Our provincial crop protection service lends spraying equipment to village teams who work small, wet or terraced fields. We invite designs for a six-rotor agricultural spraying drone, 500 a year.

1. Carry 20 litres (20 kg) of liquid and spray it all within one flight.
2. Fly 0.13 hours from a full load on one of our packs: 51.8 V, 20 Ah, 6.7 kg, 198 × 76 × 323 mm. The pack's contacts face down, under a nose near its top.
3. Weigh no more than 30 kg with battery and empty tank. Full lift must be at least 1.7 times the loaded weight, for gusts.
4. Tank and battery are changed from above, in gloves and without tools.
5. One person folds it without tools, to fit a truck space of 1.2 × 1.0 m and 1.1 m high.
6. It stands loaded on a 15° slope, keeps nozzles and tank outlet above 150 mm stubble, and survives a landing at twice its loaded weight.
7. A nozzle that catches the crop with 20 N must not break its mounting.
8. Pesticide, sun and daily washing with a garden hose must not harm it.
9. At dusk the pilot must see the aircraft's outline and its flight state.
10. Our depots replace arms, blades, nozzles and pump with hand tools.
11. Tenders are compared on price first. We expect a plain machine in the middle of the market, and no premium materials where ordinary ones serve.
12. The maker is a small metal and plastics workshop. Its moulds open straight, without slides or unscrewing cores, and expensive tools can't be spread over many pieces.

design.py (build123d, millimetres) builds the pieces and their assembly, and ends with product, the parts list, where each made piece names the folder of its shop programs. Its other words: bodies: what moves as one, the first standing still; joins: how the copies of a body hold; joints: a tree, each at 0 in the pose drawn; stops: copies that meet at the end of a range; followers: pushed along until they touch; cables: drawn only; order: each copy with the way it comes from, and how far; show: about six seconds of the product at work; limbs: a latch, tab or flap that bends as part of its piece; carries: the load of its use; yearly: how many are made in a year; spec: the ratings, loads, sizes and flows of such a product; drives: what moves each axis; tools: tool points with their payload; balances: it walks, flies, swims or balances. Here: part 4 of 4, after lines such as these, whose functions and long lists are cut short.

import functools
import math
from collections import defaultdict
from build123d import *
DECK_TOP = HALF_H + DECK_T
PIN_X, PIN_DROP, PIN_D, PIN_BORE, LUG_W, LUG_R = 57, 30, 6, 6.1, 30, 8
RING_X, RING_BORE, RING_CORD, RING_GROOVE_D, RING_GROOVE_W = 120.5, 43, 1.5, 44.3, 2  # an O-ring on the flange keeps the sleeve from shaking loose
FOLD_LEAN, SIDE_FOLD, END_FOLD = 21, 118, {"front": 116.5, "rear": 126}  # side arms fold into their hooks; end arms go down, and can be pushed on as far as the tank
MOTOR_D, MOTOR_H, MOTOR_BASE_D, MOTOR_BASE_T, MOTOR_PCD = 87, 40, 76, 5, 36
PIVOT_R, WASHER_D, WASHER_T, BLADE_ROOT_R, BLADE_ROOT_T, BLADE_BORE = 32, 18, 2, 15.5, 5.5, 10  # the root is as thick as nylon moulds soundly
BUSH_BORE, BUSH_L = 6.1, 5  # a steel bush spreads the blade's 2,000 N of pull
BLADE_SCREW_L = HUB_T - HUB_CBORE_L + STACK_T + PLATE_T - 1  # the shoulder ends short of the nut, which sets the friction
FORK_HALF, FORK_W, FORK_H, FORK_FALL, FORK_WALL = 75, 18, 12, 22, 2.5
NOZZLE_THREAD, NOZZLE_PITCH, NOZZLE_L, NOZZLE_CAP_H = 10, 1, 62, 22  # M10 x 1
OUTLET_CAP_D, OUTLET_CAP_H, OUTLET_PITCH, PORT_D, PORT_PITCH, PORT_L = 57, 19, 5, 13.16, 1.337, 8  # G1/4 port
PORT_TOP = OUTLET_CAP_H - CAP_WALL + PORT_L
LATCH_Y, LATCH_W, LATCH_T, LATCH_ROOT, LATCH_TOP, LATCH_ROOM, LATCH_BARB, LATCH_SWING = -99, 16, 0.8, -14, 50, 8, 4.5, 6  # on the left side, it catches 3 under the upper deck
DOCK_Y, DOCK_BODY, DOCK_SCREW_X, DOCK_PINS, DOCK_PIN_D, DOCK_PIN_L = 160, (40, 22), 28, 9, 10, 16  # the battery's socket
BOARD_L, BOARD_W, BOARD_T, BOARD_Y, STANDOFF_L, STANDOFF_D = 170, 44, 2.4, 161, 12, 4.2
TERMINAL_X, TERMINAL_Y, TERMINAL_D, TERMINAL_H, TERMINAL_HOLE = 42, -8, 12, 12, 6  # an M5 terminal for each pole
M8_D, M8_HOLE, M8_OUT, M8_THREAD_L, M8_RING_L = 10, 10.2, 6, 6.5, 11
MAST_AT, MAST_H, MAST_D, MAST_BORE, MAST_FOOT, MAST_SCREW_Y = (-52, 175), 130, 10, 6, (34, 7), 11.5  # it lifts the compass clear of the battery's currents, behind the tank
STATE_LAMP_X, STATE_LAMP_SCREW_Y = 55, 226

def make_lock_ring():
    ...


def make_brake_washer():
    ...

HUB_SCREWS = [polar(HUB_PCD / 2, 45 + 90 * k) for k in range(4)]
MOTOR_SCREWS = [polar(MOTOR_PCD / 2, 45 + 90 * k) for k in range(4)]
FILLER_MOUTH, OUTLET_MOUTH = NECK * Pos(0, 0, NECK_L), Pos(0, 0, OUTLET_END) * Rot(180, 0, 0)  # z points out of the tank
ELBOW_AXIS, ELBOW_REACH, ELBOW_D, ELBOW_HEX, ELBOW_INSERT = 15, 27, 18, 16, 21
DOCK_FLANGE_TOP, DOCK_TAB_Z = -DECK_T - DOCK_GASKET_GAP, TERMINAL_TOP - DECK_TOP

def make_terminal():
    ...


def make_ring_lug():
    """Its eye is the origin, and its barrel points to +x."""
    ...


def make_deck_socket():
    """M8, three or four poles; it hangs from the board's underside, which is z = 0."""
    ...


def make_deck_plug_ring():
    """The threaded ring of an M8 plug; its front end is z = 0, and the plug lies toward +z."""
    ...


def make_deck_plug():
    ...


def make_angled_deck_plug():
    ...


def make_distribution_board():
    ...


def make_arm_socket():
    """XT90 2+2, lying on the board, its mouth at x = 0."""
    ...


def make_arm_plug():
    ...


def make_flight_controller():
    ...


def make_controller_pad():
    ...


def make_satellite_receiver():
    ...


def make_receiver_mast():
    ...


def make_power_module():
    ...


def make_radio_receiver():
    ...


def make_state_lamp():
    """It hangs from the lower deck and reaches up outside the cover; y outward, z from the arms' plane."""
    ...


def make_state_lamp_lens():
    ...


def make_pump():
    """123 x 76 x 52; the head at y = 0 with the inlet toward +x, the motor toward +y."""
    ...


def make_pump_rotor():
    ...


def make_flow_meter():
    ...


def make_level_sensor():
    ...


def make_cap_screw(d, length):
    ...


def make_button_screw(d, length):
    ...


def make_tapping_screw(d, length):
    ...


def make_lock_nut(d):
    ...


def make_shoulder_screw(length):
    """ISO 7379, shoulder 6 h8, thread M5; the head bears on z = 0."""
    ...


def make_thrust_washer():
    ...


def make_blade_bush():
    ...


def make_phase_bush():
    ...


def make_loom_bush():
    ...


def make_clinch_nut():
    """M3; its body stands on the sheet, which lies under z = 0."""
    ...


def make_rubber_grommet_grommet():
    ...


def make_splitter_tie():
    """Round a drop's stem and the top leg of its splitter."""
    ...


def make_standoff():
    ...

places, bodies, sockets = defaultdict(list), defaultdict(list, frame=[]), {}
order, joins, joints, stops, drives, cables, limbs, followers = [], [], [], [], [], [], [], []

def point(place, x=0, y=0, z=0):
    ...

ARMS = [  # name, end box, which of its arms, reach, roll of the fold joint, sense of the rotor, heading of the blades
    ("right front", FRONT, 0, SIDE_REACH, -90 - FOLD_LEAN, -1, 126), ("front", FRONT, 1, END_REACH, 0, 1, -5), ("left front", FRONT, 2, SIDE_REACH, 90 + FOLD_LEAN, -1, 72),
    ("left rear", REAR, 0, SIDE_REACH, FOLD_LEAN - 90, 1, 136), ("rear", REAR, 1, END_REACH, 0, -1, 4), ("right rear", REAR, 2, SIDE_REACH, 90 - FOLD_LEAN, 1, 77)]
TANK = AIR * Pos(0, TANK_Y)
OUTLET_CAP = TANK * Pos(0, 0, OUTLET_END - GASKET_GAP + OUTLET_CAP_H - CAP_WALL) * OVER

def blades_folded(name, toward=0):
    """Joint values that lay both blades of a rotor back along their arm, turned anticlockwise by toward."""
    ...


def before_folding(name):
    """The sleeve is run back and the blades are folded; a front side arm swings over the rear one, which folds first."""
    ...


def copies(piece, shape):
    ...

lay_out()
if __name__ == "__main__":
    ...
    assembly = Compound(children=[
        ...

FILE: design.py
        *copies("Terminal", make_terminal()),  # Terminal
        *copies("Ring lug", make_ring_lug()),  # Ring lug
        *copies("Distribution board", make_distribution_board()),  # Distribution board
        *copies("Arm socket", make_arm_socket()),  # Arm socket
        *copies("Arm plug", make_arm_plug()),  # Arm plug
        *copies("Deck socket", make_deck_socket()),  # Deck socket
        *copies("Deck plug", make_deck_plug()),  # Deck plug
        *copies("Angled deck plug", make_angled_deck_plug()),  # Angled deck plug
        *copies("Deck plug ring", make_deck_plug_ring()),  # Deck plug ring
        *copies("Pump socket", make_deck_socket()),  # Pump socket
        *copies("Pump plug", make_deck_plug()),  # Pump plug
        *copies("Pump plug ring", make_deck_plug_ring()),  # Pump plug ring
        *copies("Flight controller", make_flight_controller()),  # Flight controller
        *copies("Controller pad", make_controller_pad()),  # Controller pad
        *copies("Satellite receiver", make_satellite_receiver()),  # Satellite receiver
        *copies("Receiver mast", make_receiver_mast()),  # Receiver mast
        *copies("Power module", make_power_module()),  # Power module
        *copies("Radio receiver", make_radio_receiver()),  # Radio receiver
        *copies("State lamp", make_state_lamp()),  # State lamp
        *copies("State lamp lens", make_state_lamp_lens()),  # State lamp lens
        *copies("Pump", make_pump()),  # Pump
        *copies("Pump rotor", make_pump_rotor()),  # Pump rotor
        *copies("Flow meter", make_flow_meter()),  # Flow meter
        *copies("Level sensor", make_level_sensor()),  # Level sensor
        *copies("Fold pin", make_shoulder_screw(LUG_W)),  # Fold pin
        *copies("Blade screw", make_shoulder_screw(BLADE_SCREW_L)),  # Blade screw
        *copies("Thrust washer", make_thrust_washer()),  # Thrust washer
        *copies("Blade bush", make_blade_bush()),  # Blade bush
        *copies("Lock ring", make_lock_ring()),  # Lock ring
        *copies("Brake washer", make_brake_washer()),  # Brake washer
        *copies("Standoff", make_standoff()),  # Standoff
        *copies("Phase bush", make_phase_bush()),  # Phase bush
        *copies("Loom bush", make_loom_bush()),  # Loom bush
        *copies("Clinch nut", make_clinch_nut()),  # Clinch nut
        *copies("Large grommet", make_rubber_grommet_grommet()),  # Large grommet
        *copies("Splitter tie", make_splitter_tie()),  # Splitter tie
        *copies("Cap screw M3x12", make_cap_screw(3, 12)),  # Cap screw M3x12
        *copies("Cap screw M3x28", make_cap_screw(3, 28)),  # Cap screw M3x28
        *copies("Cap screw M3x32", make_cap_screw(3, 32)),  # Cap screw M3x32
        *copies("Cap screw M4x16", make_cap_screw(4, 16)),  # Cap screw M4x16
        *copies("Cap screw M4x35", make_cap_screw(4, 35)),  # Cap screw M4x35
        *copies("Cap screw M4x60", make_cap_screw(4, 60)),  # Cap screw M4x60
        *copies("Button screw M3x3", make_button_screw(3, 3)),  # Button screw M3x3
        *copies("Button screw M3x6", make_button_screw(3, 6)),  # Button screw M3x6
        *copies("Button screw M3x8", make_button_screw(3, 8)),  # Button screw M3x8
        *copies("Button screw M3x16", make_button_screw(3, 16)),  # Button screw M3x16
        *copies("Button screw M4x6", make_button_screw(4, 6)),  # Button screw M4x6
        *copies("Button screw M4x8", make_button_screw(4, 8)),  # Button screw M4x8
        *copies("Button screw M4x12", make_button_screw(4, 12)),  # Button screw M4x12
        *copies("Button screw M5x10", make_button_screw(5, 10)),  # Button screw M5x10
        *copies("Arm screw", make_button_screw(4, 6)),  # Arm screw
        *copies("Tapping screw 16", make_tapping_screw(3.5, 16)),  # Tapping screw 16
        *copies("Fork screw", make_tapping_screw(2.9, 16)),  # Fork screw
        *copies("Tapping screw 9.5", make_tapping_screw(3.5, 9.5)),  # Tapping screw 9.5
        *copies("Tapping screw 13", make_tapping_screw(3.5, 13)),  # Tapping screw 13
        *copies("Lock nut M4", make_lock_nut(4)),  # Lock nut M4
        *copies("Lock nut M5", make_lock_nut(5)),  # Lock nut M5
    ])


def made(name, material, finish, *threads):
    return {name: {"folder": name.lower().replace(" ", "_"), "material": material, "finish": finish, **({"threads": list(threads)} if threads else {})}}


def bought(name, what, material, finish, grams, *threads):
    return {name: {"bought": what, "material": material, "finish": finish, "grams": grams, **({"threads": list(threads)} if threads else {})}}


def thread(male, d, pitch, start, end):
    return {"male": male, "d": d, "pitch": pitch, "from": list(start), "to": list(end)}


BLACK, BLACK_PLASTIC, NYLON, ALU = "black anodised", "#17181a plastic", "PA6-GF30", "aluminium 6061-T6"
MOTOR = "brushless outrunner motor 8120, 100 KV, 51.8 V, 80 A peak, with three-pole plug"
PACK = "plug-in smart battery pack in a hard case, 14S lithium, 51.8 V 20 Ah, 25 C, with protection board, thermistor, latch and sunk contacts"
NOZZLE = "spray nozzle with anti-drip valve and strainer, flat fan 110-01, 6 mm push-in, M10x1"
PUMP = "brushless motor 51.8 V 60 W with diaphragm pump head, 5 L/min, 3.5 bar, push-in ports 10 and 8 mm, IP67"
ELBOW, STATE_LAMP = "self-sealing push-in elbow G1/4 with O-ring, 10 mm tube, swivelling, 10 bar", "flight state lamp 5 V 0.5 W on its bracket"
DOCK = "anti-spark battery socket with two floating 10 mm pins, data pin, straps and two leads of 16 mm2, 60 V 180 A, 400 A for 10 s"
RECEIVER, DECK_PLUG = "satellite receiver with compass on its mast, 5 V 0.5 W, IP65", "circular cable plug M8 A, 4 pins, 30 V, 3 A, IP67"
PUMP_PLUG = "circular cable plug M8 A, 3 pins, 60 V, 3 A, IP67"
M8_SOCKET_THREAD = thread(False, 8, 1, (0, 0, -STANDOFF_L - M8_OUT), (0, 0, M8_THREAD_L + 0.5 - STANDOFF_L - M8_OUT))
M8_RING_THREAD = thread(True, 8, 1, (0, 0, 0), (0, 0, M8_THREAD_L))
PIECES = [
    made("Side beam", "aluminium 6063-T6", BLACK), *[made(f"{end} {level} deck", ALU, BLACK) for end in ("Front", "Rear") for level in ("lower", "upper")],
    made("Bulkhead", ALU, BLACK), made("Clamp half", ALU, BLACK), made("Arm seal", "foam", "black foam"), *[made(name, "acetal (POM)", BLACK_PLASTIC) for name in ("Guide post", "Battery rest")], made("Tank pad", "rubber EPDM", "black rubber"),
    made("Front cover", "ASA", "#f2cc0c plastic"), made("Rear cover", "ASA", "#f2cc0c plastic"), made("Arm hook", NYLON, BLACK_PLASTIC),
    made("Root", ALU, BLACK), made("Knuckle", ALU, BLACK), made("Lock sleeve", ALU, BLACK),
    made("Motor mount", ALU, BLACK), made("Controller housing", "aluminium A380", "#17181a paint"), made("Hub", ALU, "aluminium"), made("Hub plate", ALU, "aluminium"),
    made("CCW blade", NYLON, "#343b4d plastic"), made("CW blade", NYLON, "#343b4d plastic"), made("Lamp lens", "PC", "#a8f0c4 plastic"), made("Lamp board", "FR4", "green"),
    made("Drop flange", NYLON, BLACK_PLASTIC), made("Drop stem", ALU, BLACK), made("Drop fork", NYLON, BLACK_PLASTIC), made("Leg socket", "aluminium A380", "#17181a paint"),
    *[made(name, ALU, BLACK) for name in ("Leg", "Brace", "Cross bar", "Skid")], made("Skid sleeve", "foam", "black foam"), made("Tee half", NYLON, BLACK_PLASTIC),
    made("Tank", "HDPE", "#f1f1f7 plastic"),
    made("Filler cap", "PP", "#1273dc plastic"), made("Filler gasket", "foam", "white foam"),
    made("Outlet cap", "PP", BLACK_PLASTIC), made("Outlet gasket", "silicone", "white rubber"),
    made("Distribution board", "FR4", "black"), made("Controller pad", "foam", "black foam"),
    bought("Side arm tube", "aluminium tube 6061-T6 40 x 36 x 519, drilled and anodised", ALU, BLACK, 334),
    bought("End arm tube", "aluminium tube 6061-T6 40 x 36 x 331, drilled and anodised", ALU, BLACK, 213),
    bought("Hose tie", "double-loop cable tie 4.8 x 250, black nylon", "PA6", BLACK_PLASTIC, 2),
    bought("Splitter tie", "cable tie 4.8 x 200, black nylon", "PA6", BLACK_PLASTIC, 1), bought("Loom bush", "slit rubber cable sleeve for a 25 mm hole, bore 14", "rubber EPDM", "black rubber", 2.3),
    bought("Phase bush", "rubber cable sleeve for a 19 mm hole, bore 16", "rubber EPDM", "black rubber", 0.4),
    bought("Edge trim", "rubber edge trim for 1.6 mm sheet, cut to 26", "rubber EPDM", "black rubber", 0.2),
    bought("Large grommet", "rubber grommet for a 16 mm hole, 16 x 12, 2 mm panel", "rubber EPDM", "black rubber", 1.4),
    {"Lock ring": {"bought": f"ORING {RING_BORE}x{RING_CORD}", "material": "rubber NBR"}}, bought("Brake washer", "rubber washer 6.4 x 16 x 1.5, 70 Shore A", "rubber EPDM", "black rubber", 0.3),
    bought("Blade bush", f"stainless steel spacer bush 6.1 x 10 x {BUSH_L}", "stainless steel 304", "stainless steel", 2),
    bought("Speed controller", "potted field-oriented speed controller 51.8 V 80 A, with floating motor socket", "epoxy and copper", BLACK_PLASTIC, 85),
    bought("Motor base", MOTOR, "aluminium 7075", BLACK, 70, *[thread(False, 4, 0.7, (x, y, 0), (x, y, 7)) for x, y in MOTOR_SCREWS]),
    bought("Motor stator", MOTOR, "copper on silicon steel", "copper", 300), bought("Motor plug", MOTOR, "PA6 and plated brass", "#e8b80e plastic", 6), bought("Motor bearing", MOTOR, "bearing steel", "steel", 11),
    bought("Motor bell", MOTOR, "aluminium, steel and magnets", BLACK, 190, *[thread(False, 3, 0.5, (x, y, MOTOR_H), (x, y, MOTOR_H - 7)) for x, y in HUB_SCREWS]),
    bought("Nozzle body", NOZZLE, "acetal", BLACK_PLASTIC, 20, thread(True, NOZZLE_THREAD, NOZZLE_PITCH, (0, 0, 0), (0, 0, FORK_H))),
    bought("Nozzle cap", NOZZLE, "acetal", "#d81e2c plastic", 5), bought("Nozzle tip", NOZZLE, "stainless steel 316", "stainless steel", 3),
    bought("Hose splitter", "push-in Y fitting, 8 mm to 2 x 6 mm tube, 10 bar", "acetal", BLACK_PLASTIC, 8), bought("Hose tee", "push-in tee, 8 mm tube, with screw boss, 10 bar", "acetal", BLACK_PLASTIC, 12),
    bought("Vent valve", "snap-in tank vent valve for an 8 mm hole", "silicone", "white rubber", 2), bought("Strainer", "tank strainer, 50 mesh, 24 x 38", "PP", "white plastic", 4),
    bought("Outlet elbow", ELBOW, "acetal", BLACK_PLASTIC, 22, thread(True, PORT_D, PORT_PITCH, (0, 0, 0), (0, 0, -7))), bought("Elbow collar", ELBOW, "acetal", "#2038c8 plastic", 1),
    bought("Battery", PACK, "PC-ABS case", "#cfd0c6 plastic", 6630), {"Battery latch": {"bought": PACK, "material": "stainless spring steel 301", "finish": "stainless steel", "grams": 7, "flexible": True}},
    bought("Battery strap", PACK, "TPU", "#96989a plastic", 30),
    bought("Battery display", PACK, "PC", BLACK_PLASTIC, 2), bought("Battery port", PACK, "PC", BLACK_PLASTIC, 1),
    bought("Battery socket", DOCK, "PA6", "#d9a21b plastic", 45, *[thread(False, 4, 0.7, (s * DOCK_SCREW_X, 0, DOCK_FLANGE_TOP), (s * DOCK_SCREW_X, 0, DOCK_FLANGE_TOP - 7)) for s in (1, -1)]),
    bought("Socket pin", DOCK, "brass, gold plated", "gold", 11), bought("Socket strap", DOCK, "copper, tinned", "tin", 7), bought("Socket gasket", "flange gasket of the battery socket, 1 mm", "rubber EPDM", "black rubber", 1.4),
    bought("Terminal", "solder-in power terminal M5, 200 A", "brass, tinned", "tin", 10, thread(False, 5, 0.8, (0, 0, TERMINAL_H), (0, 0, 2))), bought("Ring lug", "crimped tubular cable lug 16 mm2, M5, with heat-shrink", "copper, tinned", "tin", 7),
    bought("Deck socket", "board-mount circular socket M8 A, 4 poles, 30 V, 3 A, IP67", "brass, nickel plated", "nickel", 5, M8_SOCKET_THREAD),
    bought("Deck plug", DECK_PLUG, "PA66", BLACK_PLASTIC, 3), bought("Angled deck plug", DECK_PLUG, "PA66", BLACK_PLASTIC, 3),
    bought("Deck plug ring", DECK_PLUG, "brass, nickel plated", "nickel", 2.7, M8_RING_THREAD),
    bought("Pump socket", "board-mount circular socket M8 A, 3 poles, 60 V, 3 A, IP67", "brass, nickel plated", "nickel", 5, M8_SOCKET_THREAD),
    bought("Pump plug", PUMP_PLUG, "PA66", BLACK_PLASTIC, 3), bought("Pump plug ring", PUMP_PLUG, "brass, nickel plated", "nickel", 2.7, M8_RING_THREAD),
    bought("Arm socket", "XT90 2+2 board socket 90 A", "PA6 and plated brass", "#e8b80e plastic", 9), bought("Arm plug", "XT90 2+2 cable plug 90 A", "PA6 and plated brass", "#e8b80e plastic", 9),
    bought("Flight controller", "spraying flight controller with inertial unit and barometer, 5 V 3 W, IP65", "aluminium case", BLACK, 85),
    bought("Satellite receiver", RECEIVER, "ABS case", BLACK_PLASTIC, 40),
    bought("Receiver mast", RECEIVER, "aluminium and carbon", BLACK, 26, *[thread(False, 3, 0.5, (0, s * MAST_SCREW_Y, 0), (0, s * MAST_SCREW_Y, MAST_FOOT[1] - 0.8)) for s in (1, -1)]),
    bought("Power module", "potted power module 70 V to 5 V 3 A, with two diode-coupled inputs and voltage sensing", "aluminium case", BLACK, 35), bought("Radio receiver", "potted radio receiver 2.4 GHz, 5 V 0.5 W", "ABS case", BLACK_PLASTIC, 12),
    bought("State lamp", STATE_LAMP, "PC-ABS case", "#4b4843 plastic", 12, *[thread(False, 3, 0.5, (x, STATE_LAMP_SCREW_Y, -DECK_TOP), (x, STATE_LAMP_SCREW_Y, -DECK_TOP - 7.5)) for x in (6, -6)]), bought("State lamp lens", STATE_LAMP, "PC", "white plastic", 1),
    bought("Pump", PUMP, "PP and aluminium", BLACK_PLASTIC, 300), bought("Pump rotor", PUMP, "steel and magnets", "steel", 90),
    bought("Flow meter", "pulse flow meter 0.2 to 6 L/min, push-in ports 8 mm, 5 V", "acetal", BLACK_PLASTIC, 30),
    bought("Level sensor", "capacitive liquid sensor for 10 mm hose, 5 V", "ABS case", BLACK_PLASTIC, 12),
    *[bought(name, f"shoulder screw 6 x {length:g}, M5, ISO 7379, stainless", "stainless steel 304", "stainless steel", grams, thread(True, 5, 0.8, (0, 0, -length), (0, 0, -length - 9.5)))
      for name, length, grams in (("Fold pin", LUG_W, 10.4), ("Blade screw", BLADE_SCREW_L, 8.2))],
    bought("Thrust washer", f"plastic thrust washer 6.2 x {WASHER_D} x {WASHER_T}", "acetal", "white plastic", 0.5), {"Standoff": {"bought": f"STANDOFF M3x{STANDOFF_L}"}}, {"Clinch nut": {"bought": "CLINCH M3", "finish": "stainless steel"}},
    # Screws in tapped metal go in with medium threadlocker; through bolts have nylon-insert nuts.
    *[{f"Cap screw {size}": {"bought": f"ISO4762 {size}", "finish": "stainless steel"}} for size in ("M3x12", "M3x28", "M3x32", "M4x16", "M4x35", "M4x60")],
    *[{f"Button screw {size}": {"bought": f"ISO7380 {size}", "finish": "stainless steel"}} for size in ("M3x3", "M3x6", "M3x8", "M3x16", "M4x6", "M4x8", "M4x12", "M5x10")],
    {"Arm screw": {"bought": "ISO7380 M4x6", "finish": "black stainless steel"}},
    *[{f"Tapping screw {length}": {"bought": f"TAPPING 3.5x{length}", "finish": "stainless steel"}} for length in (9.5, 13, 16)],
    {"Fork screw": {"bought": "TAPPING 2.9x16", "finish": "stainless steel"}},
    *[{f"Lock nut M{d}": {"bought": f"ISO10511 M{d}", "finish": "stainless steel"}} for d in (4, 5)]]

NAMES = [arm[0] for arm in ARMS]
STOWED = {joint: value for name in NAMES for joint, value in (blades_folded(name) | before_folding(name)).items()}
STOWED |= before_folding("right front") | before_folding("left front")
SHOW = [
    {"move": {f"{name} rotor": 1440 + STOWED[f"{name} rotor"] for name in NAMES} | {"pump": 3600}, "seconds": 2.6, "steady": True},
    {"move": {"battery latch": LATCH_SWING}, "seconds": 0.2}, {"move": {"tank": 250, "battery": 200}, "seconds": 0.6}, {"move": {"tank": 0, "battery": 0}, "seconds": 0.5},
    {"move": {"battery latch": 0} | {joint: value for joint, value in STOWED.items() if "blade" in joint or "lock" in joint} | {"right rear drop": -45, "left rear drop": 45}, "seconds": 0.7},
    {"move": {"right rear fold": SIDE_FOLD, "left rear fold": SIDE_FOLD} | {f"{name} fold": 90 for name in END_FOLD}, "seconds": 1},
    {"move": {"right front fold": SIDE_FOLD, "left front fold": SIDE_FOLD}, "seconds": 1}]

product = {
    "name": "Six-rotor crop spraying drone",
    "yearly": 500,
    "pieces": {name: entry for piece in PIECES for name, entry in piece.items()},
    "bodies": dict(bodies),
    "joins": joins,
    "joints": joints,
    "stops": stops,
    "limbs": limbs,
    "followers": followers,
    "drives": drives,
    "tools": [{"on": "Tank-1", "at": point(TANK, 0, 0, -60), "payload_kg": 20}],  # the tank has room for 24.2 litres, and is filled to its 20 litre tick
    "balances": True,
    "carries": [{"on": ["Tank-1"], "newtons": 200}],
    # 51.8 V rail (58.8 V full, 47 V under full load): battery, 20 Ah, through its anti-spark socket to both distribution boards, 122 A in hover and 390 A for seconds.
    #   The rear board hangs on the socket's two straps of 24 mm2, the front one on two silicone leads of 16 mm2 in the right beam (61 A, and 195 A for seconds).
    #   The pack's protection guards this rail. Pulling the battery isolates the machine; the pilot disarms it by radio. The pack reports by its data pin and the rear board.
    # Each rotor motor: its own 80 A speed controller, which limits the current (20 A in hover, 65 A at full thrust), fed by two silicone cores of 6 mm2 in its arm's loom
    #   from an XT90 socket, whose two small pins carry the throttle pulse; three phase leads of 4 mm2 and a plug; no brake or encoder. Its lamp hangs on the controller's 12 V, 90 mA.
    # Three branches on each board, each behind a fuse of its own, so that no fault outside the boxes takes the flight controller down:
    #   3 A: the pump with its own driver (60 W, 4 mm lead with the pulse command);
    #   1 A: the power module (a 3 mm lead from each board; either is enough), whose 5 V, 3 A feed only the flight controller and the satellite and radio receivers;
    #   0.5 A: the board's own 5 V, 0.5 A converter for the flow meter and the level sensor, or the state lamp (3 mm leads). Their signals pass 4k7 on the way to the 4 mm signal looms.
    # The boxes are shut above and toward the tank, and drain below. The boards are varnished, their small plugs sealed, and the XT90s and terminals greased.
    "cables": cables,
    "order": order,
    "show": SHOW,
    "spec": {"grams": 28000,
             "volts": 51.8, "watts": 6300, "run_hours": 0.13,
             "flows": [{"of": "water", "bar": 0.07, "in": point(TANK * FILLER_MOUTH, 0, 0, -12), "out": point(OUTLET_CAP, 5, 0, PORT_TOP + ELBOW_AXIS), "bore": 6}],  # from the filler to the suction hose
             "loads": [{"on": mount, "newtons": 155, "way": [0, 0, 1]} for mount in ("Motor mount-1", "Motor mount-2")]},  # full thrust
}
